**Robot axis servo motor, 750 W, with holding brake and resolver**

**Who needs it**
- Builders and repairers of compact six-axis robot arms need a motor for the shoulder axis. It drives the arm's reducer and holds the arm when power is cut.
- Volume: 5,000 a year.

**Performance**
- 750 W: 2.39 N m at 3,000 rpm, continuous, in air at 40 °C.
- 7.2 N m peak for 1 s; top speed 4,500 rpm.
- Holds at least 2.5 N m with no power, hot and worn. Releases at 24 V less 10 %.
- With power off and the brake on, a fitter can turn the shaft from the rear with a hand tool.

**Size and mass**
- At most 145 mm behind the mounting face.
- Inside a 135 mm diameter cylinder about the shaft, leads aside.
- At most 4.2 kg.

**Fixed interfaces**
- Pilot 95 h7, 6.5 mm long. Four M6 screws on a 110 mm circle, one in line with the lead outlets.
- Shaft 19 h6, ending 40 mm ahead of the mounting face, with 6 x 6 x 25 key and M6 end thread. Hub shoulder 25 mm across, 10 mm ahead of that face.
- Drive: 220 V three-phase, limited to 5.1 A continuous and 15.3 A for 1 s.
- Resolver supply: 7 V, 10 kHz.
- Six-way power plug and eight-way signal plug, on leads of at least 450 mm.

**Loads and surroundings**
- 335 N radially, 24.5 mm ahead of the mounting face, and 167.5 N along the shaft toward the motor. Bearings last 20,000 h at rated speed.
- Reducer oil at the front; dust and splashes elsewhere.
- Insulation and heating to IEC 60034-1.

**Maker**
- A motor maker with winding, machining, presswork, assembly and test, and suppliers for castings, forgings, mouldings, sintered parts, rubber, electronics and heat treatment.

The designer's answer:

## What the shaft and the arm ask

Rated output is 2.39 N m x 314 rad/s = 750 W. The peak is three times that torque, so heat sets the continuous size and the iron and magnets must bear the peak.

The radial load acts 33 mm ahead of the front bearing's middle, with the bearings 92 mm apart. The front one carries 335 x 125 / 92 = 455 N, the rear one 120 N.

The M6 screws sit on a 55 mm radius. Their 10 mm heads reach in to 50 mm, which limits the body between them.

## Getting 2.39 N m into 145 mm

| Choice | Alternative | Why it loses |
|---|---|---|
| 85 mm frame, 38 mm stack | 60 mm frame | At equal magnetic shear, length grows with 1/diameter²: a 76 mm stack and a motor of about 168 mm |
| | 100 mm frame | Its flats lie at 50 mm, against the screw heads |
| Bare stack as the outer wall | Stack in a 4 mm aluminium sleeve | About 0.15 kg more, and another joint in the heat's way out |
| Spring-applied brake | Permanent-magnet brake | Less play, but too much release current pulls it in again, so the supply window is narrow |
| Bearing boss nested 6.5 mm into the brake | Bearing wholly behind the brake | 6.5 mm longer, and the brake needs another centring face |

The order from the front is seal, bearing, rotor, brake, rear bearing, resolver. One mounting screw must line up with the outlets, so the square flange is turned 45° and its ears stand over the body's flats.

## Twelve teeth, ten poles

The rotor is 45 mm across its band and turns in a 46 mm bore. Rated shear is 2.39 / (2π x 0.0225² x 0.038) = 20 kPa, reasonable for a closed, unfanned magnet motor.

Each tooth has 72 turns of 0.56 mm wire. Two coils in series and two such pairs in parallel give 144 turns a phase. I estimate 0.5 N m/A hot, so 4.8 A gives rated torque; 15.3 A should give 7.2 N m with some saturation. I estimate that 4,500 rpm makes 147 V, below the 220 V supply.

Phase resistance is 0.56 ohm cold. Copper loss at 120 °C is 3 x 5.1² x 0.56 x 1.39 = 61 W. Current density is 2.55 A / 0.246 mm² = 10.4 A/mm², which is high, so the stack must shed heat directly to air and arm. Slot liners stand 2.5 mm proud of the iron for creepage.

## Shaft, bearings and oil

A 6004 bearing at the front takes the thrust; a 6202 at the rear floats against a 60 N wave washer. The front bearing's equivalent load is about 0.56 x 455 + 1.95 x 167.5 = 581 N. With a 9.4 kN rating, life is (9,400 / 581)³ million turns, or 23,500 h at 3,000 rpm.

The lip seal runs on a hardened 25 mm sleeve, whose end is also the hub shoulder. The housing reaches about 100 °C, so the lip is FKM. An O-ring seals the pilot, and liquid sealant goes on both stack faces.

## A brake that stays inside its air gap

Six springs give 31 N each, 186 N in all. Two friction faces at a 27 mm mean radius, with friction 0.3, hold 2 x 0.3 x 186 x 0.027 = 3.0 N m.

The gap is spacer less disc less armature: 7.95 - 4 - 3.8 = 0.15 mm. Their tolerances of 0.02, 0.03 and 0.01 mm give 0.09 to 0.21 mm; plating on the armature takes off 0.01 mm. There is no adjuster.

At 0.35 mm the springs still give 172 N and hold 2.8 N m. I estimate a hot coil pull of 188 N there at 21.6 V. That is the wear limit.

## Pieces and how volume shapes them

At 5,000 a year, dies and moulds suit the repeated forms; grinding and turning go where fits demand them.

| Pieces | Material | Process and what it asks |
|---|---|---|
| Front, rear housing | A380 | Die-cast with draft; seats machined |
| Stator, rotor laminations, 76 each | M400-50A | Stamped, bonded |
| Tooth insulators | PBT-GF30 | Moulded, parting at the stack face |
| Connection board | FR4 | Four-layer circuit board |
| Shaft | C45 | Turned, milled, broached, ground |
| Balance rings | Brass | Turned |
| Brake hub | Sintered steel | Pressed along the shaft, bore ground |
| Friction disc | Phenolic friction compound (bakelite) | Hot-pressed; faces and hole milled |
| Armature, counterplate | S235 | Stamped, ground, zinc-plated |
| Brake yoke | S235 | Turned, milled, zinc-plated |
| Brake spacers | Stainless 303 | Turned, faced to length |
| Brake springs | Spring steel | Coiled |
| Dust cover; clamp ring | Galvanised steel; spring steel | Stamped |
| Cap, outlet covers | PBT-GF30 | Moulded; a slide forms the cap's outlet pad |
| Power gasket, lead bushes | FKM | Moulded |
| Cap and signal gaskets | FKM | Die-cut |
| Labels, tags | PET | Die-cut |

Bearings, seal, sleeve, magnets, resolver, wire, paper, fasteners and connectors are bought.

## Two leads, two outlets

The 24 coil pins meet one ring board. Its tab reaches into the power outlet, where the three phase wires are soldered. The brake wires have a keyed plug there, and the earth wire has its own lug and a spare loop, so it goes taut last. An earth pin touches every stator lamination and both housings.

The 4.6 mm signal lead carries three resolver pairs through the cap. A rubber bush bonded to each lead takes pull and push in its cover. The covers face each other across 32 mm, so both leads must turn aside there.

## Building it without pressing through the balls

1. Bond, insulate and wind the stator; solder its board and varnish it.
2. Build the brake round a centred disc.
3. Press the rotor pack and brake hub onto the shaft with retaining compound. Energise the brake, slide it on, then press on the rear bearing by its inner ring and fit the resolver rotor.
4. Join front housing and stator, lower them over the rotor, press the front inner ring home, then press on the seal sleeve.
5. Add the rear housing; tighten four M4 tie screws, then the brake screws.
6. Set the resolver's zero with direct current in the phases, clamp it, and close cap and outlets. Fit shaft seal and O-ring.

The resolver is reached by taking off the cap. For hand turning, the fitter drills a 1.4 mm thin spot in the cap and puts a 5 mm hexagon key into the shaft.

## Check against the brief

- **750 W continuous at 40 °C, IEC 60034-1:** to be tested, insulation included; I estimate windings at 120 °C, against 155 °C for class F.
- **7.2 N m peak, 4,500 rpm:** to be tested.
- **Holding 2.5 N m:** 2.8 N m calculated at the wear limit; friction to be tested hot.
- **Release at 21.6 V:** to be tested; at the wear limit the margin is only 16 N. If spring tolerance uses that up, the limit must drop to 0.25 mm, where I estimate 263 N against 180 N.
- **Hand turning:** met, as little more than 30 N on a 100 mm key overcomes the brake's 3.0 N m, but the drilled cap must then be replaced and chips kept off the resolver. Taking the cap off first avoids both.
- **Length 145 mm:** met, 130 mm.
- **135 mm cylinder:** met, 120 mm over the ears.
- **4.2 kg:** met, 3.7 kg.
- **Shaft, pilot, screw circle, supplies and plugs:** met as specified: 19 h6 ending at 40 mm, with 6 x 6 x 25 key and M6 thread, shoulder 25 mm across at 10 mm, pilot 95 h7 x 6.5 mm, four holes on 110 mm, resolver for 7 V at 10 kHz, six and eight ways.
- **Leads 450 mm:** met; both exceed 500 mm.
- **335 N on the shaft:** met; 11 N m bends the 20 mm journal to 14 MPa, perhaps 40 MPa at a notch, and C45 endures over 200 MPa.
- **Bearing life 20,000 h:** 23,500 h calculated for fatigue, but common grease lasts well under 20,000 h at 100 °C. A high-temperature grease must be specified and its life worked out, then tested.
- **Oil, dust and splashes:** to be tested.

Trade-offs remain. The braked shaft can rock about 0.5° each way. There is no winding sensor, so protection rests on the drive's current limit. Whether that is enough is still to be asked of the buyer; the signal plug has two spare ways for a sensor, which would also need two more cores in the lead and two more ways in the connector under its cover. The power cover stands behind one mounting screw, which needs an angled key in the 53 mm between ear and cover. The rotor pack is not meant to come off its shaft.

design.py (build123d, millimetres) builds the pieces and their assembly, and ends with product, the parts list, where each made piece names the folder of its shop programs. Its other words: bodies: what moves as one, the first standing still; joins: how the copies of a body hold; joints: a tree, each at 0 in the pose drawn; after: joints that move first; stops: copies that meet at the end of a range; springs: their two ends; cables: drawn only; order: each copy with the way it comes from, and how far; show: about six seconds of the product at work; stands: false if it is held, hung or bolted down; mounted: what a wall, door or bench holds; part_of: the larger machine; in_place: wound, tied or threaded where it sits; yearly: how many are made in a year; spec: the ratings, loads, sizes and flows of such a product; drives: what moves each axis; tolerances: datums, sizes and fits that matter, by piece. Part 1 of 3:

FILE: design.py
"""Shoulder-axis servo motor of a compact six-axis robot: 750 W, twelve teeth and ten poles, with holding brake and resolver.

The motor's own frame: Z runs along the shaft from the mounting face toward the cap, Y toward the cable outlets, X toward the rating label.
"""
import math

from build123d import *


# Frame: a square with fluted corners, shared by both housings, the stack and the cap's foot
FRAME, FLAT, FLUTE_R, RIDGE_R = 85, 54, 10.5, 2.5
FRONT_L, STACK_L, REAR_L, CAP_L = 22, 38, 45, 25
STACK_END = FRONT_L + STACK_L
REAR_END = STACK_END + REAR_L
CAP_END = REAR_END + CAP_L
RIDGE_ACROSS, RIDGE_OUT = 23, 38.3  # a screw or dowel in a ridge
TIE_AT = [(i * RIDGE_ACROSS, j * RIDGE_OUT) for i, j in ((1, 1), (-1, 1), (-1, -1), (1, -1))]
CAP_SCREW_AT = [(y, x) for x, y in TIE_AT]
DOWEL_AT = CAP_SCREW_AT[::2]
DOWEL_D, DOWEL_L, DOWEL_HOLE_D, DOWEL_HOLE_L, DOWEL_MOUTH_D = 4, 16, 3.98, 8, 4.6
# A slotted spring pin presses on the bare punched edge of every lamination and on both housings, and so earths the stack
EARTH_PIN_AT, EARTH_PIN_D, EARTH_PIN_L, EARTH_PIN_WALL, EARTH_PIN_SLOT, EARTH_PIN_HOLE_L = CAP_SCREW_AT[1], 4, 50, 0.5, 0.5, 7
TIE_D, TIE_L, TIE_HOLE, TIE_THREAD_L = 4, 55, 4.5, 12
STOCK, SEAT_STOCK = 0.5, 0.7  # on the machined faces of the castings; on the power outlet's seat, before its draft
LEAD_IN = 0.5
ROOM_D = 76.8  # inside both housings, at the stack
HOLLOW_R, HOLLOW_AT = 7, (30.6, 15.4)  # evens out the wall behind a ridge

# Front housing
FLANGE, EAR_T, EAR_R, EAR_FILLET, EAR_FILLET_L, FLANGE_TURN = 87, 6.5, 4, 2.5, 32, 45
BOLT_CIRCLE, BOLT_HOLE = 110, 6.4  # four M6 screws into the arm
EJECTOR_D, EJECTOR_H, EJECTOR_AT = 3.5, 0.2, (47.5, 7.5)  # two marks on the back of each ear
ROUND_D, PILOT_D, PILOT_L = 96.2, 95, 6.5  # pilot 95 h7
FRONT_DRAFT, NOSE_L, NOSE_SLOPE = 1, 4, 30
O_RING, O_RING_BORE, O_RING_Z, O_GROOVE_W = (92, 1.5), 92.6, -2.6, 2  # stretched onto the floor of its groove
RIBS, RIB_T, RIB_POCKET_D, RIB_POCKET_DRAFT = 8, 3, (50, 86), 3
WEB_Z = (3.5, 8.5)
FRONT_BOSS_D, FRONT_BOSS_END, FRONT_SHOULDER_D = 45, 16, 36

# Bearings, seal and circlip: bore, outside, width
FRONT_BEARING, FRONT_BEARING_Z, FRONT_INNER_D = (20, 42, 12), 2.5, 27  # 6004
REAR_BEARING, REAR_BEARING_Z, REAR_INNER_D = (15, 35, 11), 95, 21.4  # 6202
FRONT_SHOULDER_Z = FRONT_BEARING_Z + FRONT_BEARING[2]
JOURNAL_GRIP, FRONT_M5, REAR_M5 = 0.01, (0.008, 0.017), (0.007, 0.015)  # journals m5, with their limits over the bearings' bores
SEAL_W, SEAL_LEAD_L, SEAL_GRIP = 7, 1.5, 0.2
BORE_CLIP_GROOVE, BORE_CLIP_T, BORE_CLIP_SLOT = 44.5, 1.75, 1.85  # DIN 472 42
SEAL_SLEEVE = (20, 25, 12.5)  # goes on after the bearing: the seal runs on it, and the driven hub is screwed against its face
SEAL_SLEEVE_Z = FRONT_BEARING_Z - SEAL_SLEEVE[2]
WAVE_D, WAVE_T, WAVE_HIGH = (29, 34.6), 0.4, 1.7
WAVE_Z = REAR_BEARING_Z + REAR_BEARING[2]

# Rear housing
REAR_DRAFT, ROOM_DRAFT, REAR_WALL = 0.8, 1.5, 4
TIE_SEAT, TIE_POCKET_FLANK, TIE_POCKET_FLOOR, TIE_POCKET_R = 5, 18.2, 34, 5
BRAKE_SEAT = REAR_END - REAR_WALL
SPIGOT_D, SPIGOT_Z, REAR_SHOULDER_D = 40, 94.5, 28  # the bearing boss, which centres the brake
RESOLVER_BOSS_D, RESOLVER_BOSS_END, CLAMP_BOSS_D, BOSS_DRAFT = 44, 113.7, 8, 2
NOTCH_W, NOTCH_END, NOTCH_R = 15, 72, 2  # lets the board's tab out
GUARD_ROOM_D, GUARD_ROOM_L, GUARD_LEAD_IN = 77.2, 14, 0.8  # milled true to the dowels, 0.5 clear of the paper guard
M3_HOLE, M3_THREAD_L, CAP_THREAD_L, CLAMP_THREAD_L, COVER_THREAD_L, EARTH_THREAD_L = 3.4, 7, 8, 8, 5, 7
SPIGOT_PLAY, RESOLVER_PLAY, BRAKE_SEAT_D, CAP_FACE_D = 0.04, 0.04, 72.8, 58

# Stator
TEETH, LAMINATION_T = 12, 0.5
LAMINATIONS = round(STACK_L / LAMINATION_T)  # each pack is gauged under pressure, and sheets are added or taken off until it is within 0.25 of its length
BORE, TOOTH_W, TIP_BACK, SLOT_FLOOR, SLOT_MOUTH, SLOT_R = 46, 6.8, 24.2, 34.5, 2.4, 0.25
STACK_TIE_HOLE, STACK_DOWEL_HOLE = 4.4, 4.05
PAPER_T, CUFF_L, LIP_BACK, WEDGE_T, WEDGE_PLAY = 0.18, 2.5, 0.4, 0.38, 0.2  # cuffs, lips and wedges keep 2.5 of creepage between wire and iron
LINER_L = STACK_L + 2 * CUFF_L
DRUM_R, DRUM_PLAY = 0.7, 0.1
DRUM_H = CUFF_L + DRUM_R  # turns the wire over the cuffs
INNER_CHEEK, OUTER_CHEEK = (1, 9.8, 5.6), (1.1, 15, 6.8)  # thick, wide, high
PIN_POST_D, PIN_POST_H, BOARD_POST_D, BOARD_SEAT_H = 2.9, OUTER_CHEEK[2], 2, 7.6
PEG_D, PEG_L, PEG_HOLE = 1.3, 2, 1.4  # two under each insulator
TURNS, WIRE_D, NEEDLE_GAP, COIL_BUILD = 72, 0.56, 1.4, 3.6
PIN_D, PIN_L, PIN_IN, PIN_GRIP, PIN_CIRCLE = 1, 6, 3, 0.008, 72.6
PIN_TURN = 90 / TEETH  # from the middle of a tooth
BOARD_D, BOARD_T, BOARD_PIN_HOLE = (50, 75.6), 1.6, 1.25
BOARD_Z = STACK_END + BOARD_SEAT_H
TAB_W, TAB_TOP, TAB_R, TERMINAL_Y, TERMINAL_PITCH, TERMINAL_HOLE = 13.4, 51.5, 1, 48.5, 4.7, 1.3
GUARD_BORE, GUARD_L = BOARD_D[1] + 0.1, 12  # paper between the live pins and the housing

# Rotor
POLES, AIR_GAP, BAND_T, MAGNET_T, MAGNET_W, MAGNET_LEAN = 10, 0.5, 0.2, 3, 10.8, 10
MAGNET_R = BORE / 2 - AIR_GAP - BAND_T
CORE_FLAT = MAGNET_R - MAGNET_T
CORE_RIB_H, GLUE_GAP, CORE_R = 1.2, 0.08, 0.25
CORE_BORE, CORE_GRIP, CORE_TAB_W, CORE_TAB_H = 24, 0.02, 5, 1.5  # retaining compound takes up the punched bore's scatter, and the tab clocks the pack
BALANCE_D, BALANCE_T, BALANCE_EDGE = 43, 3, 0.3

# Shaft
OUTPUT_D, OUTPUT_L, END_THREAD, END_THREAD_L = 19, 40, 6, 20  # 19 h6, with a DIN 6885 key
OUTPUT_KEY, OUTPUT_KEY_Z, OUTPUT_KEY_DEPTH = (6, 25), -24.5, 3.5
COLLAR_D, COLLAR_END = 27, FRONT_L - BALANCE_T
HUB_BORE, HUB_GRIP, HUB_Z, HUB_L, SINTER_PLAY = 20, 0.02, 64, 13.5, 0.1
HUB_KEY, HUB_KEY_DEPTH, HUB_KEYWAY_TOP = (5, 12), 3, 12.3
KEY_GRIP = 0.03  # keyways P9
NECK_D, NECK_EDGE = 19.8, 0.3  # lets the hub pass, and leaves the 6202 its abutment of 19.2
TAIL_PLAY, TAIL_GROOVE_D, TAIL_GROOVE_Z = 0.02, 10.5, (112.5, 120.7)  # the lands on both sides of the groove centre the resolver's rotor
TAIL_KEYWAY_W, TAIL_KEYWAY_Z, TAIL_KEYWAY_FLOOR = 3, 121, 4.7
SOCKET_AF, SOCKET_PLAY, SOCKET_L, SOCKET_PILOT_L, SOCKET_MOUTH_D = 5, 0.06, 6, 8, 6.2

# Brake
BRAKE_D, BRAKE_GAP, BRAKE_SCREW_CIRCLE = 73, 0.15, 66  # with all tolerances a new gap is 0.08 to 0.20, and the coil closes 0.35
SPACER_TOLERANCE, ARMATURE_TOLERANCE, DISC_TOLERANCE = 0.02, 0.01, 0.03  # each way, on the three lengths that set the gap
YOKE_L, YOKE_BORE, YOKE_CHAMFER = 17.8, 22, 1
ARMATURE_T, ARMATURE_BORE = 3.8, 24  # ground from 4
DISC_T, DISC_FACE_D, DISC_RECESS, DISC_BOSS_D, DISC_BOSS_L, DISC_DRAFT = 4, (49, 59), 0.3, 38, 3, 1
COUNTERPLATE_T, COUNTERPLATE_D = 2.8, (42, 74.6)  # ground from 3
YOKE_Z = BRAKE_SEAT - YOKE_L
ARMATURE_Z = YOKE_Z - BRAKE_GAP - ARMATURE_T
DISC_Z = ARMATURE_Z - DISC_T
COUNTERPLATE_Z = DISC_Z - COUNTERPLATE_T
COIL_GROOVE_D, COIL_GROOVE_L, POTTING_SUNK = (47, 60), 14.5, 0.4
LEAD_X, LEAD_SLOT_W, LEAD_SLOT_L, LEAD_FLOOR, LEAD_NOTCH_R = 4.5, 6.2, 7, 30.6, 2  # the way of the coil's leads to their socket
SPRINGS, SPRING_CIRCLE, SPRING_POCKET_D, SPRING_POCKET_L = 6, 38.6, 5.3, 8
SPRING_D, SPRING_WIRE, SPRING_COILS, SPRING_FREE = 5, 0.8, 5, 10.9  # 11.3 N/mm, 31 N as fitted
SPRING_L = SPRING_POCKET_L + BRAKE_GAP
SPACER_D, SPACER_EDGE, SPACER_PLAY = (3.2, 5.5), 0.2, 0.2
SPACER_L = YOKE_Z - DISC_Z
PLATE_SCREW_TURN, YOKE_SCREW_TURN, PLATE_SCREW_L, COUNTERSINK_D = 30, 15, 16, 6.72
YOKE_DOWEL_TURN, YOKE_DOWEL_D, YOKE_DOWEL_L, YOKE_DOWEL_IN, YOKE_DOWEL_SEAT_D, YOKE_DOWEL_HOLE = 195, 3, 8, 5, 2.98, 3.2  # on the screws' circle
HUB_AF, HUB_CORNER_R, HUB_PLAY, HUB_LAND, HUB_LEAD_IN = 25, 4, 0.1, 0.25, 1
DUST_D, DUST_T, DUST_PLAY = (20.6, 39.6), 0.5, 1
RECESS_Z = SPIGOT_Z - DUST_PLAY - DUST_T

# Resolver, size 15
RESOLVER_Z, RESOLVER_L, RESOLVER_D, RESOLVER_NECK_D, RESOLVER_STEP = 110, 16, 37, 34, 4.1
RESOLVER_ROTOR_D, RESOLVER_GAP, RESOLVER_TAB = (12, 21), 0.3, (2.95, 1.1, 3)  # the tab's width, height and length
TOLERANCE_RING_L, TOLERANCE_RING_SLIT = 8, 1.5
SHIM = (12, 18, 0.5)  # chosen from 0.2 to 0.8 for the stack's length, so that the resolver's halves lie within 0.1
PAIR_R, PAIR_TURNS = 26, (-135, -110, -65, -20)  # the loop of its wires
# The clamp ring is screwed solid on the boss. Its tongues lie midway between the screws, where the resolver's step lifts them 0.4: 170 N in all, at 400 MPa
CLAMP_D, CLAMP_T, CLAMP_CIRCLE, CLAMP_TURN, TONGUE_W, TONGUE_TIP_D, TONGUE_R = (41, 56), 0.8, 48, 30, 6, 34.6, 1

# Small connectors under the outlet covers: a plug's width, thickness and length, and its contacts' pitch, columns and rows
BRAKE_PLUG, BRAKE_WAYS, BRAKE_PLUG_Z, BRAKE_PLUG_FLOOR, BRAKE_PLUG_HOLE = (4.6, 2.8, 12.5), (2, 2, 1), 76.2, 31.8, 6.2
RESOLVER_PLUG, RESOLVER_WAYS, RESOLVER_PLUG_Z, RESOLVER_PLUG_FLOOR, RESOLVER_SOCKET_L = (5.4, 3.6, 5.2), (1.25, 3, 2), 123.2, 39, 7
PLUG_PLAY, PLUG_KEY, PLUG_EDGE, PLUG_IN, PLUG_WALL, WIRE_IN = 0.1, 0.7, 0.3, 4.5, 0.75, 1
BRAKE_SOCKET_END = BRAKE_PLUG_Z + (BRAKE_PLUG[1] + PLUG_PLAY) / 2 + PLUG_WALL
CATCH_W, CATCH_H, CATCH_Z = 1.5, 0.35, (1, 2.2, 2.4)  # foot, crest and back

# Cap
CAP_D, CAP_WALL, CAP_EDGE_R, CAP_DRAFT, CAP_FOOT_T = 81.4, 2.6, 7, 2, 4.4
PAD_W, PAD_TOP, PAD_L, PAD_EDGE_R, PAD_BLEND_R = 31, FRAME / 2, 24.9, 2, 4
DRILL_SPOT_D, DRILL_SPOT_T = 10, 1.4  # drilled through to turn the shaft by hand
GASKET_T, GASKET_GAP, GASKET_W = 1.5, 1.2, 3.2
CAP_REBATE_INSET, CAP_GASKET_INSET = 1.2, 1.3
WINDOW, PAD_RIB_W, PAD_RIB_Y, PILOT_HOLE_D, PILOT_HOLE_L = (7, 5.2), 4.4, 34.4, 1.8, 7  # the window takes the resolver's socket

# Outlet covers: width, length, height above the shaft, middle along the shaft; screws as seen from above, with y toward the flange
POWER_COVER, POWER_Z, POWER_SCREW_AT, POWER_RECESS_D = (36, 23, 56.5), 71.5, [(14.8, 1.5), (-14.8, 1.5)], 5.8
SIGNAL_COVER, SIGNAL_Z, SIGNAL_SCREW_AT, SIGNAL_RECESS_D = (23, 14.6, 53), 122.5, [(8.5, -4.3), (-8.5, 4.3)], 5
COVER_WALL, COVER_DRAFT, COVER_R, COVER_EDGE_R, POWER_SEAT_T, SIGNAL_SEAT_T = 1.6, 1.5, 3, 2, 2.6, 2
COVER_RIM = PAD_TOP + GASKET_GAP
POWER_D, POWER_Y, SIGNAL_D, SIGNAL_Y = 6.8, 49.5, 4.6, 47.6  # the leads, and their height above the shaft
BUSH_WALL, BUSH_SQUEEZE, BUSH_GRIP, BUSH_TAIL, BUSH_RIM, BUSH_RIM_T = 1.2, 0.2, 0.3, 2.5, 1, 1.2  # the rim lies outside the cover's wall
POWER_FLANGE, SIGNAL_FLANGE = (2, 1.5), (1.4, 1)  # of a bush inside its cover: thickness and lip
BUNG_L, BUNG_SQUEEZE, BUNG_TAPER, TAB_SQUEEZE = 3.6, 0.3, 3, 0.15  # the power gasket's bung fills the housing's notch
POWER_OPENING, POWER_OPENING_Z, SIGNAL_OPENING = (17.2, 7.4), 76.1, (8, 5.6)  # in the gaskets
EARTH_AT, LUG_T, LUG_BEND, LUG_EYE_H, LUG_TURN = (-3.5, 75.7), 0.5, 3.2, 3.2, 200  # across and along the shaft

# Labels, unprinted
FILM_T = 0.15
RATING_LABEL, RATING_LABEL_Z = (21, 56), 40.5
WARNING_SIDE, WARNING_R = 50, 2
WHITE_PLUG, WHITE_PITCH = (13.8, 29, 9.6), 4.2
BLACK_PLUG, BLACK_PITCH = (14, 23, 6.2), 3
PLUG_TAG = (9, 6)
OUTLET_SLEEVE_D, POWER_SLEEVE_D, SIGNAL_SLEEVE_D = (8.6, 7.4), (8.8, 7.6), (5.8, 5.2)  # before and behind each one's step


def polar(d, angle):
    return d / 2 * math.cos(math.radians(angle)), d / 2 * math.sin(math.radians(angle))


def circle_of(d, count, first):
    return [polar(d, first + k * 360 / count) for k in range(count)]


def slope(angle):
    return math.tan(math.radians(angle))


def level(z):
    return Plane.XY.offset(z)


def half_section(points, rounds=()):
    """A closed outline of (radius, z) to revolve about Z; rounds: (corner's index, fillet radius)."""
    with BuildSketch(Plane.XZ) as section:
        with BuildLine():
            Polyline(*points, close=True)
        make_face()
        for k, radius in rounds:
            fillet(section.vertices().sort_by_distance((*points[k], 0))[0], radius)
    return section.sketch


def frame_outline(z=0, grow=0):
    with BuildSketch(level(z)) as outline:
        Rectangle(FRAME + 2 * grow, FRAME + 2 * grow)
        with GridLocations(FLAT + FRAME + 2 * grow, FLAT + FRAME + 2 * grow, 2, 2):
            RectangleRounded(FRAME, FRAME, FLUTE_R - grow, mode=Mode.SUBTRACT)
        fillet([v for v in outline.vertices() if max(abs(v.X), abs(v.Y)) > FRAME / 2 - RIDGE_R], RIDGE_R + grow)
    return outline.sketch


def tie_pockets(z=0, grow=0):
    """The four reliefs that run back from the tie screws' seats."""
    with BuildSketch(level(z)) as pockets:
        with GridLocations(2 * TIE_POCKET_FLANK + 20, 2 * TIE_POCKET_FLOOR + 20, 2, 2):
            RectangleRounded(20 + 2 * grow, 20 + 2 * grow, TIE_POCKET_R + grow)
    return pockets.sketch


def ridge_hollows(z, swapped=False):
    """Behind the four ridges of the cap's screws, or of the tie screws."""
    x, y = HOLLOW_AT[::-1] if swapped else HOLLOW_AT
    with BuildSketch(level(z)) as hollows:
        with GridLocations(2 * x, 2 * y, 2, 2):
            Circle(HOLLOW_R)
    return hollows.sketch


def plain_ring(bore, outside, length):
    with BuildPart() as ring:
        with BuildSketch():
            Circle(outside / 2)
            Circle(bore / 2, mode=Mode.SUBTRACT)
        extrude(amount=length)
    return ring.part


def chamfered_ring(bore, outside, length, edge):
    with BuildPart() as ring:
        add(plain_ring(bore, outside, length))
        chamfer(ring.edges().filter_by(GeomType.CIRCLE), edge)
    return ring.part


# ---------------------------------------------------------------- housings

def front_casting():
    """The front housing as it leaves the die, which parts at the back of the ears."""
    face, back = -PILOT_L - STOCK, FRONT_L + STOCK
    grow = (FRONT_L - EAR_T) * slope(FRONT_DRAFT)
    seat = FRONT_BEARING[1] / 2 - STOCK + 0.1
    with BuildPart() as casting:
        extrude(frame_outline(EAR_T, grow), amount=back - EAR_T, taper=FRONT_DRAFT)
        extrude(frame_outline(EAR_T, grow), amount=-NOSE_L, taper=NOSE_SLOPE)  # the ridges run out into the round
        with BuildSketch(level(EAR_T)):
            RectangleRounded(FLANGE, FLANGE, EAR_R, rotation=FLANGE_TURN)
        extrude(amount=-EAR_T - STOCK, taper=2)
        with BuildSketch(level(EAR_T)):
            Circle(ROUND_D / 2)
        extrude(amount=face - EAR_T, taper=FRONT_DRAFT)
        for turn in range(0, 360, 90):  # a fillet where each ear meets the body
            with BuildSketch(Plane.XZ.rotated((0, 0, turn))):
                with Locations((FRAME / 2 + grow - 1, EAR_T - 1)):
                    Rectangle(EAR_FILLET + 1, EAR_FILLET + 1, align=Align.MIN)
                with Locations((FRAME / 2 + grow + EAR_FILLET, EAR_T + EAR_FILLET)):
                    Circle(EAR_FILLET + 0.06, mode=Mode.SUBTRACT)
            extrude(amount=EAR_FILLET_L / 2, both=True)
        with BuildSketch(level(EAR_T)):
            with PolarLocations(EJECTOR_AT[0], 4), GridLocations(0, 2 * EJECTOR_AT[1], 1, 2):
                Circle(EJECTOR_D / 2)
        extrude(amount=EJECTOR_H)
        with BuildSketch(level(face)) as pockets:  # ribbed pockets in the pilot
            Circle(RIB_POCKET_D[1] / 2)
            Circle(RIB_POCKET_D[0] / 2, mode=Mode.SUBTRACT)
            with PolarLocations(sum(RIB_POCKET_D) / 4, RIBS):
                Rectangle(RIB_POCKET_D[0] / 2, RIB_T, mode=Mode.SUBTRACT)
            fillet(pockets.vertices(), 2.5)
        extrude(amount=WEB_Z[0] - face, taper=RIB_POCKET_DRAFT, mode=Mode.SUBTRACT)
        fillet([e for e in casting.edges() if all(abs(v.Z - WEB_Z[0]) < 0.01 for v in e.vertices()) and e.center().length < RIB_POCKET_D[1] / 2], 1)
        room = [(0, back), (0, FRONT_BOSS_END), (FRONT_BOSS_D / 2, FRONT_BOSS_END), (RIB_POCKET_D[0] / 2 + 0.5, WEB_Z[1]),
                (ROOM_D / 2 - (back - WEB_Z[1]) * slope(3), WEB_Z[1]), (ROOM_D / 2, back)]
        revolve(half_section(room, [(2, 1), (3, 1.5), (4, 1.5)]), Axis.Z, mode=Mode.SUBTRACT)  # for the winding heads
        for swapped in (False, True):
            extrude(ridge_hollows(back, swapped), amount=WEB_Z[1] + 1.5 - back, taper=2, mode=Mode.SUBTRACT)
        floor, lip = FRONT_SHOULDER_Z - STOCK, FRONT_SHOULDER_D / 2 - STOCK
        core = [(0, face), (seat, face), (seat - (floor - face) * slope(1.5), floor), (lip, floor), (lip - 0.2, FRONT_BOSS_END), (0, FRONT_BOSS_END)]
        revolve(half_section(core, [(2, 0.8)]), Axis.Z, mode=Mode.SUBTRACT)
    return casting.part


def make_front_housing():
    seat, pilot, clip = FRONT_BEARING[1] / 2, PILOT_D / 2, FRONT_BEARING_Z - BORE_CLIP_SLOT
    groove = (O_RING_Z - O_GROOVE_W / 2, O_RING_Z + O_GROOVE_W / 2)
    turned = [(0, -PILOT_L - 2), (FRAME, -PILOT_L - 2), (FRAME, 0), (pilot, 0), (pilot, groove[1]), (O_RING_BORE / 2, groove[1]), (O_RING_BORE / 2, groove[0]),
              (pilot, groove[0]), (pilot, LEAD_IN - PILOT_L), (pilot - LEAD_IN, -PILOT_L), (seat + LEAD_IN, -PILOT_L), (seat, SEAL_LEAD_L - PILOT_L),
              (seat, clip), (BORE_CLIP_GROOVE / 2, clip), (BORE_CLIP_GROOVE / 2, FRONT_BEARING_Z), (seat, FRONT_BEARING_Z), (seat, FRONT_SHOULDER_Z),
              (FRONT_SHOULDER_D / 2, FRONT_SHOULDER_Z), (FRONT_SHOULDER_D / 2, FRONT_L), (0, FRONT_L)]
    with BuildPart() as housing:
        add(front_casting())
        revolve(half_section(turned), Axis.Z, mode=Mode.SUBTRACT)
        split(bisect_by=level(FRONT_L), keep=Keep.BOTTOM)
        with Locations(level(EAR_T)), PolarLocations(BOLT_CIRCLE / 2, 4):
            Hole(BOLT_HOLE / 2, EAR_T)
        with Locations(level(FRONT_L)):
            with Locations(*TIE_AT):
                Hole(TIE_D / 2, TIE_THREAD_L)  # M4
            with Locations(*DOWEL_AT):
                CounterSinkHole(DOWEL_HOLE_D / 2, DOWEL_MOUTH_D / 2, DOWEL_HOLE_L, 90)
            with Locations(EARTH_PIN_AT):
                CounterSinkHole(EARTH_PIN_D / 2, DOWEL_MOUTH_D / 2, EARTH_PIN_HOLE_L, 90)
    return housing.part


def on_outlet_side(z, height=PAD_TOP):
    """A plane on the outlet side, seen from outside: x across, y toward the flange."""
    return Plane((0, height, z), (1, 0, 0), (0, 1, 0))


def notch_outline(plane, ahead=2, grow=0):
    """The plane's x lies in the stack's face; the outline begins so far ahead of it."""
    length = NOTCH_END - STACK_END + ahead + grow
    with BuildSketch(plane) as notch:
        with Locations((0, ahead)):
            Trapezoid(NOTCH_W + 2 * grow + 2 * length * slope(3), length, 87, rotation=180, align=(Align.CENTER, Align.MIN))
        fillet(notch.vertices().group_by(Axis.Y)[0], NOTCH_R + grow)
    return notch.sketch


def rear_casting():
    """The rear housing as it leaves the die, which parts at the stack's face. z = 0 is that face as machined."""
    floor, back, boss_end = BRAKE_SEAT - STACK_END - STOCK, REAR_L + STOCK, RESOLVER_BOSS_END - STACK_END + STOCK
    spigot, shoulder, seat = SPIGOT_Z - STACK_END - STOCK, WAVE_Z + WAVE_HIGH - STACK_END - STOCK, RESOLVER_Z - STACK_END + STOCK
    with BuildPart() as casting:
        extrude(frame_outline(-STOCK), amount=back + STOCK, taper=REAR_DRAFT)
        extrude(tie_pockets(TIE_SEAT), amount=REAR_L, taper=-REAR_DRAFT, mode=Mode.SUBTRACT)
        with BuildSketch(level(-STOCK)):  # the seat of the power outlet
            with Locations((0, PAD_TOP + SEAT_STOCK)):
                Rectangle(POWER_COVER[0], 3, align=(Align.CENTER, Align.MAX))
        extrude(amount=POWER_Z + POWER_COVER[1] / 2 - STACK_END + STOCK, taper=REAR_DRAFT)
        with BuildSketch(level(back)) as boss:  # carries the resolver
            Circle(RESOLVER_BOSS_D / 2)
            with PolarLocations(CLAMP_CIRCLE / 2 - 3, 3, CLAMP_TURN):
                SlotCenterToCenter(6, CLAMP_BOSS_D)
            fillet([v for v in boss.vertices() if math.hypot(v.X, v.Y) < RESOLVER_BOSS_D / 2 + 0.01 and abs(v.Y) > 1], 1.5)
        extrude(amount=boss_end - back, taper=BOSS_DRAFT)
        fillet(casting.faces().filter_by_position(Axis.Z, back - 0.01, back + 0.01)[0].inner_wires()[0].edges(), 0.8)
        bearing, lip = REAR_BEARING[1] / 2 - 0.3, REAR_SHOULDER_D / 2
        room = [(0, -STOCK), (ROOM_D / 2, -STOCK), (ROOM_D / 2 - (floor + STOCK) * slope(ROOM_DRAFT), floor), (SPIGOT_D / 2 + 0.65, floor), (SPIGOT_D / 2 + 0.35, spigot),
                (bearing, spigot), (bearing - 0.45, shoulder), (lip + 0.2, shoulder), (lip, seat), (RESOLVER_D / 2 - 0.6, seat), (RESOLVER_D / 2 - 0.35, boss_end), (0, boss_end)]
        revolve(half_section(room, [(2, 0.8), (3, 0.8), (6, 0.8), (9, 0.8)]), Axis.Z, mode=Mode.SUBTRACT)
        extrude(ridge_hollows(-STOCK), amount=floor - 1, taper=ROOM_DRAFT, mode=Mode.SUBTRACT)
        extrude(notch_outline(on_outlet_side(0, PAD_TOP + 2)), amount=-10, mode=Mode.SUBTRACT)
    return casting.part


def make_rear_housing():
    floor, spigot, boss_end = BRAKE_SEAT - STACK_END, SPIGOT_Z - STACK_END, RESOLVER_BOSS_END - STACK_END
    shoulder, seat = WAVE_Z + WAVE_HIGH - STACK_END, RESOLVER_Z - STACK_END
    pilot, bearing, resolver, spot = (SPIGOT_D - SPIGOT_PLAY) / 2, REAR_BEARING[1] / 2, (RESOLVER_D + RESOLVER_PLAY) / 2, BRAKE_SEAT_D / 2
    inside = [(0, spigot - 1), (spot, spigot - 1), (spot, floor), (pilot, floor), (pilot, spigot + LEAD_IN), (pilot - LEAD_IN, spigot), (bearing + LEAD_IN, spigot),
              (bearing, spigot + LEAD_IN), (bearing, shoulder), (0, shoulder)]
    guard = GUARD_ROOM_D / 2
    mouth = [(0, 0), (guard + GUARD_LEAD_IN, 0), (guard, GUARD_LEAD_IN), (guard, GUARD_ROOM_L), (0, GUARD_ROOM_L)]
    behind = [(0, seat), (resolver, seat), (resolver, boss_end - LEAD_IN), (resolver + LEAD_IN, boss_end), (CAP_FACE_D / 2, boss_end),
              (CAP_FACE_D / 2, REAR_L), (FRAME, REAR_L), (FRAME, boss_end + 2), (0, boss_end + 2)]
    with BuildPart() as housing:
        add(rear_casting())
        split(bisect_by=Plane.XY, keep=Keep.TOP)
        split(bisect_by=on_outlet_side(0), keep=Keep.BOTTOM)
        for section in (mouth, inside, behind):
            revolve(half_section(section), Axis.Z, mode=Mode.SUBTRACT)
        with Locations(level(TIE_SEAT)), Locations(*TIE_AT):
            Hole(TIE_HOLE / 2, TIE_SEAT)
        with Locations(*[Location((x, y, 0), (180, 0, 0)) for x, y in DOWEL_AT]):
            CounterSinkHole(DOWEL_HOLE_D / 2, DOWEL_MOUTH_D / 2, DOWEL_HOLE_L, 90)
        with Locations(Location((*EARTH_PIN_AT, 0), (180, 0, 0))):
            CounterSinkHole(EARTH_PIN_D / 2, DOWEL_MOUTH_D / 2, EARTH_PIN_HOLE_L, 90)
        with Locations(level(REAR_L)):
            with Locations(*CAP_SCREW_AT):
                Hole(1.5, CAP_THREAD_L)  # M3
            with PolarLocations(BRAKE_SCREW_CIRCLE / 2, 3, YOKE_SCREW_TURN):
                Hole(M3_HOLE / 2, REAR_WALL)
            with Locations(polar(BRAKE_SCREW_CIRCLE, YOKE_DOWEL_TURN)):
                Hole(YOKE_DOWEL_HOLE / 2, REAR_WALL)
        with Locations(level(boss_end)), PolarLocations(CLAMP_CIRCLE / 2, 3, CLAMP_TURN):
            Hole(1.5, CLAMP_THREAD_L)  # M3
        with Locations(on_outlet_side(POWER_Z - STACK_END)), Locations(*POWER_SCREW_AT):
            Hole(1.25, COVER_THREAD_L)  # M2.5, blind, as it lies outside the gasket
        with Locations(on_outlet_side(EARTH_AT[1] - STACK_END)), Locations((EARTH_AT[0], 0)):
            Hole(1.5, EARTH_THREAD_L)  # M3, through the wall, inside the gasket
        with Locations(on_outlet_side(BRAKE_PLUG_Z - STACK_END)), Locations((LEAD_X, 0)):
            Hole(BRAKE_PLUG_HOLE / 2, PAD_TOP - BRAKE_PLUG_FLOOR)
    return housing.part


# ---------------------------------------------------------------- stator

def slot_corners(back, floor, flank):
    """The corners of a room between two teeth that lies along +X; back and floor are measured along a tooth, and flank across it."""
    half = 180 / TEETH
    side = [Vector(x, y).rotate(Axis.Z, -half) for x, y in ((back, flank), (floor, flank))]
    return [(back / math.cos(math.radians(half)), 0), *[(p.X, p.Y) for p in side], (floor / math.cos(math.radians(half)), 0), *[(p.X, -p.Y) for p in side[::-1]]]


def slot_outline(inset=0):
    with BuildSketch() as slot:
        Polygon(*slot_corners(TIP_BACK + inset, SLOT_FLOOR - inset, TOOTH_W / 2 + inset), align=None)
        fillet([v for v in slot.vertices() if abs(v.Y) > 1], SLOT_R - inset)
    return slot.sketch


def make_stator_lamination():
    with BuildPart() as lamination:
        with BuildSketch():
            add(frame_outline())
            Circle(BORE / 2, mode=Mode.SUBTRACT)
            with PolarLocations(0, TEETH, 180 / TEETH):
                add(slot_outline(), mode=Mode.SUBTRACT)
            with PolarLocations(TIP_BACK, TEETH, 180 / TEETH):
                Rectangle(5, SLOT_MOUTH, mode=Mode.SUBTRACT)
            with Locations(*TIE_AT):
                Circle(STACK_TIE_HOLE / 2, mode=Mode.SUBTRACT)
            with Locations(*DOWEL_AT):
                Circle(STACK_DOWEL_HOLE / 2, mode=Mode.SUBTRACT)
            with Locations(EARTH_PIN_AT):
                Circle(EARTH_PIN_D / 2, mode=Mode.SUBTRACT)
            with PolarLocations(PIN_CIRCLE / 2, 2 * TEETH, PIN_TURN):
                Circle(PEG_HOLE / 2, mode=Mode.SUBTRACT)
        extrude(amount=LAMINATION_T)
    return lamination.part


def make_slot_liner():
    """Stands proud of the stack at both ends, and its lips line the slot's mouth."""
    with BuildPart() as liner:
        with BuildSketch():
            add(slot_outline())
            with Locations((BORE / 2 + LIP_BACK, 0)):
                Rectangle(3, SLOT_MOUTH, align=(Align.MIN, Align.CENTER))
            add(slot_outline(PAPER_T), mode=Mode.SUBTRACT)
            with Locations((TIP_BACK, 0)):
                Rectangle(5, SLOT_MOUTH - 2 * PAPER_T, mode=Mode.SUBTRACT)
        extrude(amount=LINER_L)
    return liner.part


COIL_X = (TIP_BACK + PAPER_T + WEDGE_T, SLOT_FLOOR - PAPER_T)
COIL_OPENING = (TOOTH_W + 2 * PAPER_T, STACK_L + 2 * DRUM_H)  # the wire lies on the liners
PIN_AT = [polar(PIN_CIRCLE, side * PIN_TURN) for side in (1, -1)]


def make_slot_wedge():
    """Shuts a wound slot from behind the tooth tips."""
    with BuildPart() as wedge:
        with BuildSketch():
            Polygon(*slot_corners(COIL_X[0] - WEDGE_T, COIL_X[0], COIL_OPENING[0] / 2 + WEDGE_PLAY), align=None)
        extrude(amount=LINER_L)
    return wedge.part


def make_tooth_insulator():
    """Sits between the liners' cuffs on one end of the tooth that lies along +X; z = 0 is the stack's face."""
    with BuildPart() as insulator:
        with BuildSketch(Plane.YZ.offset(TIP_BACK - INNER_CHEEK[0] / 2)) as drum:
            Rectangle(TOOTH_W - DRUM_PLAY, DRUM_H, align=(Align.CENTER, Align.MIN))
            fillet(drum.vertices().group_by(Axis.Y)[-1], DRUM_R)
        extrude(amount=SLOT_FLOOR - TIP_BACK + INNER_CHEEK[0])
        for x, side, (thick, wide, high) in ((TIP_BACK, Align.MAX, INNER_CHEEK), (SLOT_FLOOR, Align.MIN, OUTER_CHEEK)):
            with BuildSketch():
                with Locations((x, 0)):
                    Rectangle(thick, wide, align=(side, Align.CENTER))
            extrude(amount=high, taper=0.5)
        with BuildSketch():
            with Locations(*PIN_AT):
                Circle(PIN_POST_D / 2)
        extrude(amount=PIN_POST_H, taper=1)
        with BuildSketch():  # the board rests on this post
            with Locations((SLOT_FLOOR + BOARD_POST_D / 2 + 0.2, 0)):
                Circle(BOARD_POST_D / 2)
        extrude(amount=BOARD_SEAT_H, taper=1)
        with BuildSketch():
            with Locations(*PIN_AT):
                Circle(PEG_D / 2)
        extrude(amount=-PEG_L)
        chamfer(insulator.edges().group_by(Axis.Z)[0], 0.3)
        with Locations(level(PIN_POST_H)), Locations(*PIN_AT):
            Hole((PIN_D - PIN_GRIP) / 2, PIN_IN)
    return insulator.part


def make_coil():
    """Round the tooth that lies along +X; z = 0 is the middle of the stack. Both ends are wrapped round their pins."""
    (width, length), top = COIL_OPENING, STACK_L / 2 + PIN_POST_H
    knee = (COIL_BUILD + (width + NEEDLE_GAP) / 2) / slope(180 / TEETH)  # further in, the needle's way between two coils limits the build
    with BuildPart() as coil:
        for x in (COIL_X[0], knee, COIL_X[1]):
            build = COIL_BUILD - max(knee - x, 0) * slope(180 / TEETH)
            with BuildSketch(Plane.YZ.offset(x)):
                RectangleRounded(width + 2 * build, length + 2 * build, DRUM_R + build)
        loft(ruled=True)
        with BuildSketch(Plane.YZ):
            RectangleRounded(width, length, DRUM_R)
        extrude(amount=SLOT_FLOOR, mode=Mode.SUBTRACT)
        for x, y in PIN_AT:
            with Locations((COIL_X[1] - 0.6, y, top + WIRE_D)):
                Cylinder(WIRE_D / 2 + 0.05, 2, align=(Align.CENTER, Align.CENTER, Align.MAX))
            with BuildSketch(level(top)):
                with Locations((x, y)):
                    Circle(PIN_D / 2 + WIRE_D)
                    Rectangle(x - COIL_X[1] + 0.6, WIRE_D, align=(Align.MAX, Align.CENTER))
                    Circle(PIN_D / 2, mode=Mode.SUBTRACT)
            extrude(amount=WIRE_D)
    return coil.part


def make_winding_guard():
    """A strip bent round the pins' posts and the board, open at the housing's notch."""
    with BuildPart() as guard:
        add(plain_ring(GUARD_BORE, GUARD_BORE + 2 * PAPER_T, GUARD_L))
        Box(NOTCH_W, FRAME, GUARD_L, align=(Align.CENTER, Align.MIN, Align.MIN), mode=Mode.SUBTRACT)
    return guard.part


def make_pin(d, length, edge):
    with BuildPart() as pin:
        Cylinder(d / 2, length, align=(Align.CENTER, Align.CENTER, Align.MIN))
        chamfer(pin.edges().filter_by(GeomType.CIRCLE), edge)
    return pin.part


TERMINAL_AT = [(k * TERMINAL_PITCH, TERMINAL_Y) for k in (-1, 0, 1)]  # U, V, W


def board_outline():
    with BuildSketch() as outline:
        Circle(BOARD_D[1] / 2)
        Rectangle(TAB_W, TAB_TOP, align=(Align.CENTER, Align.MIN))
        fillet([v for v in outline.vertices() if v.Y > BOARD_D[0] / 2], TAB_R)
        Circle(BOARD_D[0] / 2, mode=Mode.SUBTRACT)
    return outline.sketch


def make_connection_board():
    with BuildPart() as board:
        extrude(board_outline(), amount=BOARD_T)
        with PolarLocations(PIN_CIRCLE / 2, 2 * TEETH, PIN_TURN):
            Hole(BOARD_PIN_HOLE / 2)
        with Locations(*TERMINAL_AT):
            Hole(TERMINAL_HOLE / 2)
    return board.part


# ---------------------------------------------------------------- rotor

SHAFT_END, SHIM_Z = RESOLVER_Z + RESOLVER_L, RESOLVER_Z - SHIM[2]
JOURNAL_Z, HUB_END = SEAL_SLEEVE_Z + LEAD_IN, HUB_Z + HUB_L  # the sleeve overhangs the journal's lead-in
JOURNAL_D, HUB_SEAT_D = FRONT_BEARING[0] + JOURNAL_GRIP, HUB_BORE + HUB_GRIP
# each step of the shaft: diameter, from, to, and the height of the lead-in on its free corner
SHAFT_STEPS = [(OUTPUT_D, -OUTPUT_L, JOURNAL_Z, LEAD_IN), (JOURNAL_D, JOURNAL_Z, FRONT_SHOULDER_Z, (JOURNAL_D - OUTPUT_D) / 2), (COLLAR_D, FRONT_SHOULDER_Z, COLLAR_END, 0),
               (CORE_BORE + CORE_GRIP, COLLAR_END, HUB_Z, LEAD_IN), (HUB_SEAT_D, HUB_Z, HUB_END, (HUB_SEAT_D - NECK_D) / 2), (NECK_D, HUB_END, REAR_BEARING_Z, NECK_EDGE),
               (REAR_BEARING[0] + JOURNAL_GRIP, REAR_BEARING_Z, SHIM_Z, LEAD_IN), (RESOLVER_ROTOR_D[0] - TAIL_PLAY, SHIM_Z, SHAFT_END, LEAD_IN)]
# each keyway: width, from, to, floor above the axis
KEYWAYS = [(OUTPUT_KEY[0] - KEY_GRIP, OUTPUT_KEY_Z - OUTPUT_KEY[1] / 2, OUTPUT_KEY_Z + OUTPUT_KEY[1] / 2, OUTPUT_D / 2 - OUTPUT_KEY_DEPTH),
           (CORE_TAB_W, COLLAR_END + 0.4, HUB_Z + CORE_TAB_W, CORE_BORE / 2 - CORE_TAB_H - 0.2),
           (HUB_KEY[0] - KEY_GRIP, HUB_Z + (HUB_L - HUB_KEY[1]) / 2, HUB_Z + (HUB_L + HUB_KEY[1]) / 2, HUB_BORE / 2 - HUB_KEY_DEPTH),
           (TAIL_KEYWAY_W, TAIL_KEYWAY_Z, SHAFT_END + TAIL_KEYWAY_W, TAIL_KEYWAY_FLOOR)]


def shaft_profile():
    """(radius, z) from the output end to the tail."""
    points = []
    for d, start, end, edge in SHAFT_STEPS:
        r = d / 2
        points += [(r - edge, start), (r, start + LEAD_IN)] if end <= FRONT_SHOULDER_Z else [(r, start)]
        points += [(r, end - LEAD_IN), (r - edge, end)] if start >= COLLAR_END else [(r, end)]
    return list(dict.fromkeys((round(r, 3), z) for r, z in points))


def make_shaft():
    with BuildPart() as shaft:
        revolve(half_section([(0, -OUTPUT_L), *shaft_profile(), (0, SHAFT_END)]), Axis.Z)
        with BuildSketch(level(TAIL_GROOVE_Z[0])):  # for the tolerance ring
            Circle(COLLAR_D / 2)
            Circle(TAIL_GROOVE_D / 2, mode=Mode.SUBTRACT)
        extrude(amount=TAIL_GROOVE_Z[1] - TAIL_GROOVE_Z[0], mode=Mode.SUBTRACT)
        for width, start, end, floor in KEYWAYS:
            with BuildSketch(on_outlet_side((start + end) / 2, floor)):
                SlotOverall(end - start, width, rotation=90)
            extrude(amount=COLLAR_D, mode=Mode.SUBTRACT)
        with Locations(Location((0, 0, -OUTPUT_L), (180, 0, 0))):
            CounterSinkHole(END_THREAD / 2, END_THREAD / 2 + LEAD_IN, END_THREAD_L, 90)  # M6
        with Locations(level(SHAFT_END)):
            CounterSinkHole(SOCKET_AF / 2, SOCKET_MOUTH_D / 2, SOCKET_PILOT_L, 90)
        with BuildSketch(level(SHAFT_END)):  # takes a 5 mm hexagon key, to turn the arm by hand
            RegularPolygon((SOCKET_AF + SOCKET_PLAY) / 2, 6, major_radius=False)
        extrude(amount=-SOCKET_L, mode=Mode.SUBTRACT)
    return shaft.part


def core_corners():
    """The rotor core's outline: a flat for each magnet, between ribs that lean over its edges."""
    foot = MAGNET_W / 2 + GLUE_GAP
    head = foot - CORE_RIB_H * slope(MAGNET_LEAN)
    seat = [(CORE_FLAT + CORE_RIB_H, -head), (CORE_FLAT, -foot), (CORE_FLAT, foot), (CORE_FLAT + CORE_RIB_H, head)]
    return [tuple(Vector(p).rotate(Axis.Z, k * 360 / POLES))[:2] for k in range(POLES) for p in seat]


def make_rotor_lamination():
    with BuildPart() as lamination:
        with BuildSketch() as flat:
            Polygon(*core_corners(), align=None)
            fillet([v for v in flat.vertices() if math.hypot(v.X, v.Y) > CORE_FLAT + CORE_RIB_H], CORE_R)
            Circle(CORE_BORE / 2, mode=Mode.SUBTRACT)
            with Locations((0, CORE_BORE / 2)):  # drives through the shaft's keyway
                RectangleRounded(CORE_TAB_W - 0.1, 2 * CORE_TAB_H, CORE_R)
        extrude(amount=LAMINATION_T)
    return lamination.part


def make_magnet():
    with BuildPart() as magnet:
        with BuildSketch():
            with Locations((CORE_FLAT, 0)):
                Trapezoid(MAGNET_W, MAGNET_T + 1, 90 - MAGNET_LEAN, rotation=-90, align=(Align.CENTER, Align.MIN))
            Circle(MAGNET_R, mode=Mode.INTERSECT)
        extrude(amount=STACK_L)
    return magnet.part


def make_balance_ring():
    return chamfered_ring(CORE_BORE, BALANCE_D, BALANCE_T, BALANCE_EDGE)


# ---------------------------------------------------------------- brake

def hub_outline(play=0):
    with BuildSketch() as outline:
        RectangleRounded(HUB_AF + play, HUB_AF + play, HUB_CORNER_R, rotation=45)
    return outline.sketch


def hub_pressing(stock=0):
    """stock: left in the bore, a side, for grinding."""
    bore = HUB_BORE / 2 - stock
    with BuildPart() as hub:
        extrude(hub_outline(), amount=HUB_L - HUB_LEAD_IN)
        extrude(level(HUB_L - HUB_LEAD_IN) * hub_outline(-2 * HUB_LAND), amount=HUB_LEAD_IN, taper=35)  # a lead-in behind a land, for the punch's edge
        with Locations(Rot(180, 0, 0)):
            CounterSinkHole(bore, HUB_BORE / 2 + LEAD_IN, HUB_L, 90)
        with BuildSketch():
            Rectangle(HUB_KEY[0] + SINTER_PLAY, HUB_KEYWAY_TOP, align=(Align.CENTER, Align.MIN))
        extrude(amount=HUB_L, mode=Mode.SUBTRACT)
    return hub.part


def make_brake_hub():
    return hub_pressing()


def disc_moulding(stock=0):
    """z = 0 is the face toward the counterplate; stock: left on both faces, and a side in the hole."""
    (inner, outer), boss, web = (d / 2 for d in DISC_FACE_D), DISC_BOSS_D / 2, DISC_T - DISC_RECESS
    lean, step = slope(DISC_DRAFT), DISC_RECESS + stock
    section = [(0, -DISC_BOSS_L), (boss - (DISC_BOSS_L + DISC_RECESS) * lean, -DISC_BOSS_L), (boss, DISC_RECESS), (inner - DISC_RECESS, DISC_RECESS), (inner + stock, -stock),
               (outer + stock * lean, -stock), (outer - (DISC_T + stock) * lean, DISC_T + stock), (inner + stock, web + step), (inner - DISC_RECESS, web), (0, web)]
    with BuildPart() as disc:
        revolve(half_section(section), Axis.Z)
        extrude(level(-DISC_BOSS_L) * hub_outline(HUB_PLAY - 2 * stock), amount=DISC_BOSS_L + DISC_T, taper=DISC_DRAFT if stock else 0, mode=Mode.SUBTRACT)
    return disc.part


def make_friction_disc():
    return disc_moulding()


def brake_plate(bore, outside, thickness, spacers=0):
    """A ring with a notch for the coil's leads, and one for each spacer."""
    with BuildPart() as plate:
        with BuildSketch():
            Circle(outside / 2)
            Circle(bore / 2, mode=Mode.SUBTRACT)
            with Locations((LEAD_X, LEAD_FLOOR)):
                RectangleRounded(LEAD_SLOT_W, 10, LEAD_NOTCH_R, align=(Align.CENTER, Align.MIN), mode=Mode.SUBTRACT)
            if spacers:
                with PolarLocations(BRAKE_SCREW_CIRCLE / 2 + 5, spacers, PLATE_SCREW_TURN):
                    SlotCenterToCenter(10, SPACER_D[1] + SPACER_PLAY, mode=Mode.SUBTRACT)
        extrude(amount=thickness)
    return plate.part


def make_armature():
    return brake_plate(ARMATURE_BORE, BRAKE_D, ARMATURE_T, 3)


def make_counterplate():
    with BuildPart() as plate:
        add(brake_plate(*COUNTERPLATE_D, COUNTERPLATE_T))
        with Locations(*[Location((x, y, 0), (180, 0, 0)) for x, y in circle_of(BRAKE_SCREW_CIRCLE, 3, PLATE_SCREW_TURN)]):
            CounterSinkHole(M3_HOLE / 2, COUNTERSINK_D / 2, COUNTERPLATE_T, 90)
    return plate.part


def make_brake_yoke():
    """z = 0 is the pole face."""
    r, nest, recess = BRAKE_D / 2, SPIGOT_D / 2, RECESS_Z - YOKE_Z
    section = [(YOKE_BORE / 2, 0), (COIL_GROOVE_D[0] / 2, 0), (COIL_GROOVE_D[0] / 2, COIL_GROOVE_L), (COIL_GROOVE_D[1] / 2, COIL_GROOVE_L), (COIL_GROOVE_D[1] / 2, 0),
               (r - LEAD_IN, 0), (r, LEAD_IN), (r, YOKE_L - YOKE_CHAMFER), (r - YOKE_CHAMFER, YOKE_L), (nest + LEAD_IN, YOKE_L), (nest, YOKE_L - LEAD_IN), (nest, recess), (YOKE_BORE / 2, recess)]
    with BuildPart() as yoke:
        revolve(half_section(section), Axis.Z)
        with BuildSketch():  # for the coil's leads
            with Locations((LEAD_X, sum(COIL_GROOVE_D) / 4)):
                Rectangle(LEAD_SLOT_W, r, align=(Align.CENTER, Align.MIN))
        extrude(amount=LEAD_SLOT_L, mode=Mode.SUBTRACT)
        with Locations(*[Location((x, y, 0), (180, 0, 0)) for x, y in circle_of(SPRING_CIRCLE, SPRINGS, 0)]):
            Hole(SPRING_POCKET_D / 2, SPRING_POCKET_L)
        with Locations(*[Location((x, y, 0), (180, 0, 0)) for x, y in circle_of(BRAKE_SCREW_CIRCLE, 3, PLATE_SCREW_TURN)]):
            Hole(1.5, M3_THREAD_L)  # M3
        with Locations(level(YOKE_L)), PolarLocations(BRAKE_SCREW_CIRCLE / 2, 3, YOKE_SCREW_TURN):
            Hole(1.5, M3_THREAD_L)  # M3
        with Locations(level(YOKE_L)), Locations(polar(BRAKE_SCREW_CIRCLE, YOKE_DOWEL_TURN)):
            CounterSinkHole(YOKE_DOWEL_SEAT_D / 2, YOKE_DOWEL_D / 2 + 0.3, YOKE_DOWEL_IN, 90)
    return yoke.part

def make_brake_spring():  # drawn as the room that its coils fill
    return plain_ring(SPRING_D - 2 * SPRING_WIRE, SPRING_D, SPRING_L)


def make_brake_spacer():
    return chamfered_ring(*SPACER_D, SPACER_L, SPACER_EDGE)


def make_dust_cover():
    return plain_ring(*DUST_D, DUST_T)


# ---------------------------------------------------------------- resolver

def make_resolver_stator():
    bore = RESOLVER_ROTOR_D[1] / 2 + RESOLVER_GAP
    r, neck = RESOLVER_D / 2, RESOLVER_NECK_D / 2
    with BuildPart() as stator:
        revolve(half_section([(bore, 0), (r - 0.3, 0), (r, 0.3), (r, RESOLVER_STEP), (neck, RESOLVER_STEP), (neck, RESOLVER_L - LEAD_IN), (neck - LEAD_IN, RESOLVER_L), (bore, RESOLVER_L)]), Axis.Z)
    return stator.part


def make_resolver_rotor():
    """Its tab enters the tail's keyway, which is milled in line with the one that clocks the magnets."""
    width, high, length = RESOLVER_TAB
    with BuildPart() as rotor:
        add(chamfered_ring(*RESOLVER_ROTOR_D, RESOLVER_L, 0.3))
        with Locations((0, RESOLVER_ROTOR_D[0] / 2, RESOLVER_L)):
            Box(width, 2 * high, length, align=(Align.CENTER, Align.CENTER, Align.MAX))
    return rotor.part


def make_clamp_ring():
    with BuildPart() as ring:
        with BuildSketch() as flat:
            Circle(CLAMP_D[1] / 2)
            Circle(CLAMP_D[0] / 2, mode=Mode.SUBTRACT)
            with PolarLocations(TONGUE_TIP_D / 2, 3, CLAMP_TURN + 60):
                Rectangle((CLAMP_CIRCLE - TONGUE_TIP_D) / 2, TONGUE_W, align=(Align.MIN, Align.CENTER))
            fillet([v for v in flat.vertices() if min(abs(v.X), abs(v.Y)) > 1], TONGUE_R)
            with PolarLocations(CLAMP_CIRCLE / 2, 3, CLAMP_TURN):
                Circle(M3_HOLE / 2, mode=Mode.SUBTRACT)
        extrude(amount=CLAMP_T)
    return ring.part


# ---------------------------------------------------------------- cap and outlets

def cap_outline(inset, z=0):
    """The cap's round wall with the pad for the signal outlet."""
    with BuildSketch(level(z)) as outline:
        Circle(CAP_D / 2 - inset)
        Rectangle(PAD_W - 2 * inset, PAD_TOP - inset, align=(Align.CENTER, Align.MIN))
    return outline.sketch


def cap_room():
    """The hollow of the cap."""
    deep, r = CAP_L - CAP_WALL, CAP_D / 2 - CAP_WALL
    with BuildPart() as room:
        revolve(half_section([(0, 0), (r, 0), (r - deep * slope(CAP_DRAFT), deep), (DRILL_SPOT_D / 2 + 3, deep), (DRILL_SPOT_D / 2, CAP_L - DRILL_SPOT_T), (0, CAP_L - DRILL_SPOT_T)],
                             [(2, CAP_EDGE_R - CAP_WALL)]), Axis.Z)
        with BuildSketch():
            with Locations((0, PAD_TOP - CAP_WALL - 8)):
                RectangleRounded(PAD_W - 2 * CAP_WALL, 16, 1)
        extrude(amount=deep, taper=1)
        for x, y in SIGNAL_SCREW_AT:  # ribs take the cover's screws
            z = SIGNAL_Z - REAR_END - y - PAD_RIB_W / 2
            with BuildSketch(level(z)):
                with Locations((x, PAD_RIB_Y)):
                    RectangleRounded(PAD_RIB_W, PAD_TOP - PAD_RIB_Y, 1, align=(Align.CENTER, Align.MIN))
            extrude(amount=CAP_L - z, taper=-1, mode=Mode.SUBTRACT)
    return room.part


def make_cap():
    grow, r = -REAR_L * slope(REAR_DRAFT), CAP_D / 2
    with BuildPart() as foot:
        extrude(frame_outline(0, grow), amount=CAP_FOOT_T, taper=1)
        extrude(tie_pockets(0, -grow), amount=CAP_FOOT_T, taper=-1, mode=Mode.SUBTRACT)
    with BuildPart() as cap:
        revolve(half_section([(0, 0), (r, 0), (r - CAP_L * slope(CAP_DRAFT), CAP_L), (0, CAP_L)], [(2, CAP_EDGE_R)]), Axis.Z)
        with BuildSketch(on_outlet_side(0)) as pad:
            Trapezoid(PAD_W, PAD_L, 90 - CAP_DRAFT, rotation=180, align=(Align.CENTER, Align.MIN))
            fillet(pad.vertices().group_by(Axis.Y)[0], PAD_EDGE_R)
        extrude(amount=-16)
        fillet(cap.edges().filter_by(GeomType.PARABOLA), PAD_BLEND_R)  # all round, where the pad meets the wall
        add(foot.part)
        add(cap_room(), mode=Mode.SUBTRACT)
        extrude(cap_outline(CAP_REBATE_INSET), amount=GASKET_GAP, mode=Mode.SUBTRACT)  # rebate for the gasket
        with Locations(level(CAP_FOOT_T)), Locations(*CAP_SCREW_AT):
            Hole(M3_HOLE / 2, CAP_FOOT_T)
        with BuildSketch(on_outlet_side(RESOLVER_PLUG_Z - REAR_END)):
            RectangleRounded(*WINDOW, 0.5)
        extrude(amount=-2 * CAP_WALL, mode=Mode.SUBTRACT)
        with Locations(on_outlet_side(SIGNAL_Z - REAR_END)), Locations(*SIGNAL_SCREW_AT):
            Hole(PILOT_HOLE_D / 2, PILOT_HOLE_L)
    return cap.part


def make_cap_gasket():
    with BuildPart() as gasket:
        with BuildSketch():
            add(cap_outline(CAP_GASKET_INSET))
            add(cap_outline(CAP_GASKET_INSET + GASKET_W), mode=Mode.SUBTRACT)
        extrude(amount=GASKET_T)
    return gasket.part


def screw_recesses(screws, d, corners, z=0):
    """Round each screw of a cover, open to its side, or to its side and its end."""
    with BuildSketch(level(z)) as recesses:
        for x, y in screws:
            with Locations((x + math.copysign(5, x), y + math.copysign(5, y) * corners)):
                RectangleRounded(d + 10, d + 10 * corners, d / 2 - 0.2)
    return recesses.sketch


def bush_outline(cable_d, cable_y, grow, plane):
    """A D that stands on the gasket."""
    r, axis = cable_d / 2 + BUSH_WALL + grow, cable_y - COVER_RIM
    with BuildSketch(plane) as outline:
        with Locations((0, axis)):
            Circle(r)
        Trapezoid(2 * r + 2 * axis * slope(2), axis, 88, align=(Align.CENTER, Align.MIN))
    return outline.sketch


def cover_room(size, screws, recess_d, corners):
    width, length, top = size
    high = top - COVER_RIM - COVER_WALL
    with BuildPart() as room:
        with BuildSketch():
            RectangleRounded(width - 2 * COVER_WALL, length - 2 * COVER_WALL, COVER_R - COVER_WALL)
        extrude(amount=high, taper=COVER_DRAFT)
        fillet(room.edges().group_by(Axis.Z)[-1], COVER_EDGE_R - COVER_WALL + 0.2)
        extrude(screw_recesses(screws, recess_d + 2 * COVER_WALL - 0.8, corners), amount=high, taper=-COVER_DRAFT, mode=Mode.SUBTRACT)
    return room.part


def outlet_cover(size, screws, recess_d, corners, hole_d, seat_t, cable_d, cable_y, way):
    """z = 0 is the rim, which presses the gasket; the lead leaves toward way x Y."""
    width, length, top = size
    with BuildPart() as cover:
        with BuildSketch() as rim:
            RectangleRounded(width, length, COVER_R)
        extrude(amount=top - COVER_RIM, taper=COVER_DRAFT)
        fillet(cover.edges().group_by(Axis.Z)[-1], COVER_EDGE_R)
        extrude(screw_recesses(screws, recess_d, corners, seat_t), amount=top - COVER_RIM, taper=-COVER_DRAFT, mode=Mode.SUBTRACT)
        add(cover_room(size, screws, recess_d, corners), mode=Mode.SUBTRACT)
        extrude(bush_outline(cable_d, cable_y, 0, Plane.XZ.offset(-way * length / 2)), amount=COVER_WALL + 1, both=True, mode=Mode.SUBTRACT)
        with BuildSketch():  # feet, which limit the gasket's squeeze
            add(rim.sketch)
            add(screw_recesses(screws, recess_d, corners), mode=Mode.INTERSECT)
        extrude(amount=-GASKET_GAP)
        with Locations(level(seat_t)), Locations(*screws):
            Hole(hole_d / 2, seat_t + GASKET_GAP)
    return cover.part


def make_power_cover():
    return outlet_cover(POWER_COVER, POWER_SCREW_AT, POWER_RECESS_D, False, 2.8, POWER_SEAT_T, POWER_D, POWER_Y, -1)


def make_signal_cover():
    return outlet_cover(SIGNAL_COVER, SIGNAL_SCREW_AT, SIGNAL_RECESS_D, True, 2.4, SIGNAL_SEAT_T, SIGNAL_D, SIGNAL_Y, 1)


def make_power_gasket():
    """z = 0 lies on the seat. Its bung is squeezed between the stack's face and the notch, grips the board's tab, and carries the cover's rim across the notch."""
    with BuildPart() as gasket:
        with BuildSketch():
            RectangleRounded(*POWER_COVER[:2], COVER_R)
            add(screw_recesses(POWER_SCREW_AT, POWER_RECESS_D + 0.2, False), mode=Mode.SUBTRACT)
            with Locations((0, POWER_Z - POWER_OPENING_Z)):
                RectangleRounded(*POWER_OPENING, 1, mode=Mode.SUBTRACT)
        extrude(amount=GASKET_T)
        extrude(notch_outline(Plane((0, POWER_Z - STACK_END, 0)), BUNG_SQUEEZE, BUNG_SQUEEZE), amount=-BUNG_L, taper=BUNG_TAPER)
        with BuildSketch():
            with Locations((0, POWER_Z - BOARD_Z - BOARD_T / 2)):
                Rectangle(TAB_W - 2 * TAB_SQUEEZE, BOARD_T - 2 * TAB_SQUEEZE)
        extrude(amount=BUNG_L, both=True, mode=Mode.SUBTRACT)
    return gasket.part
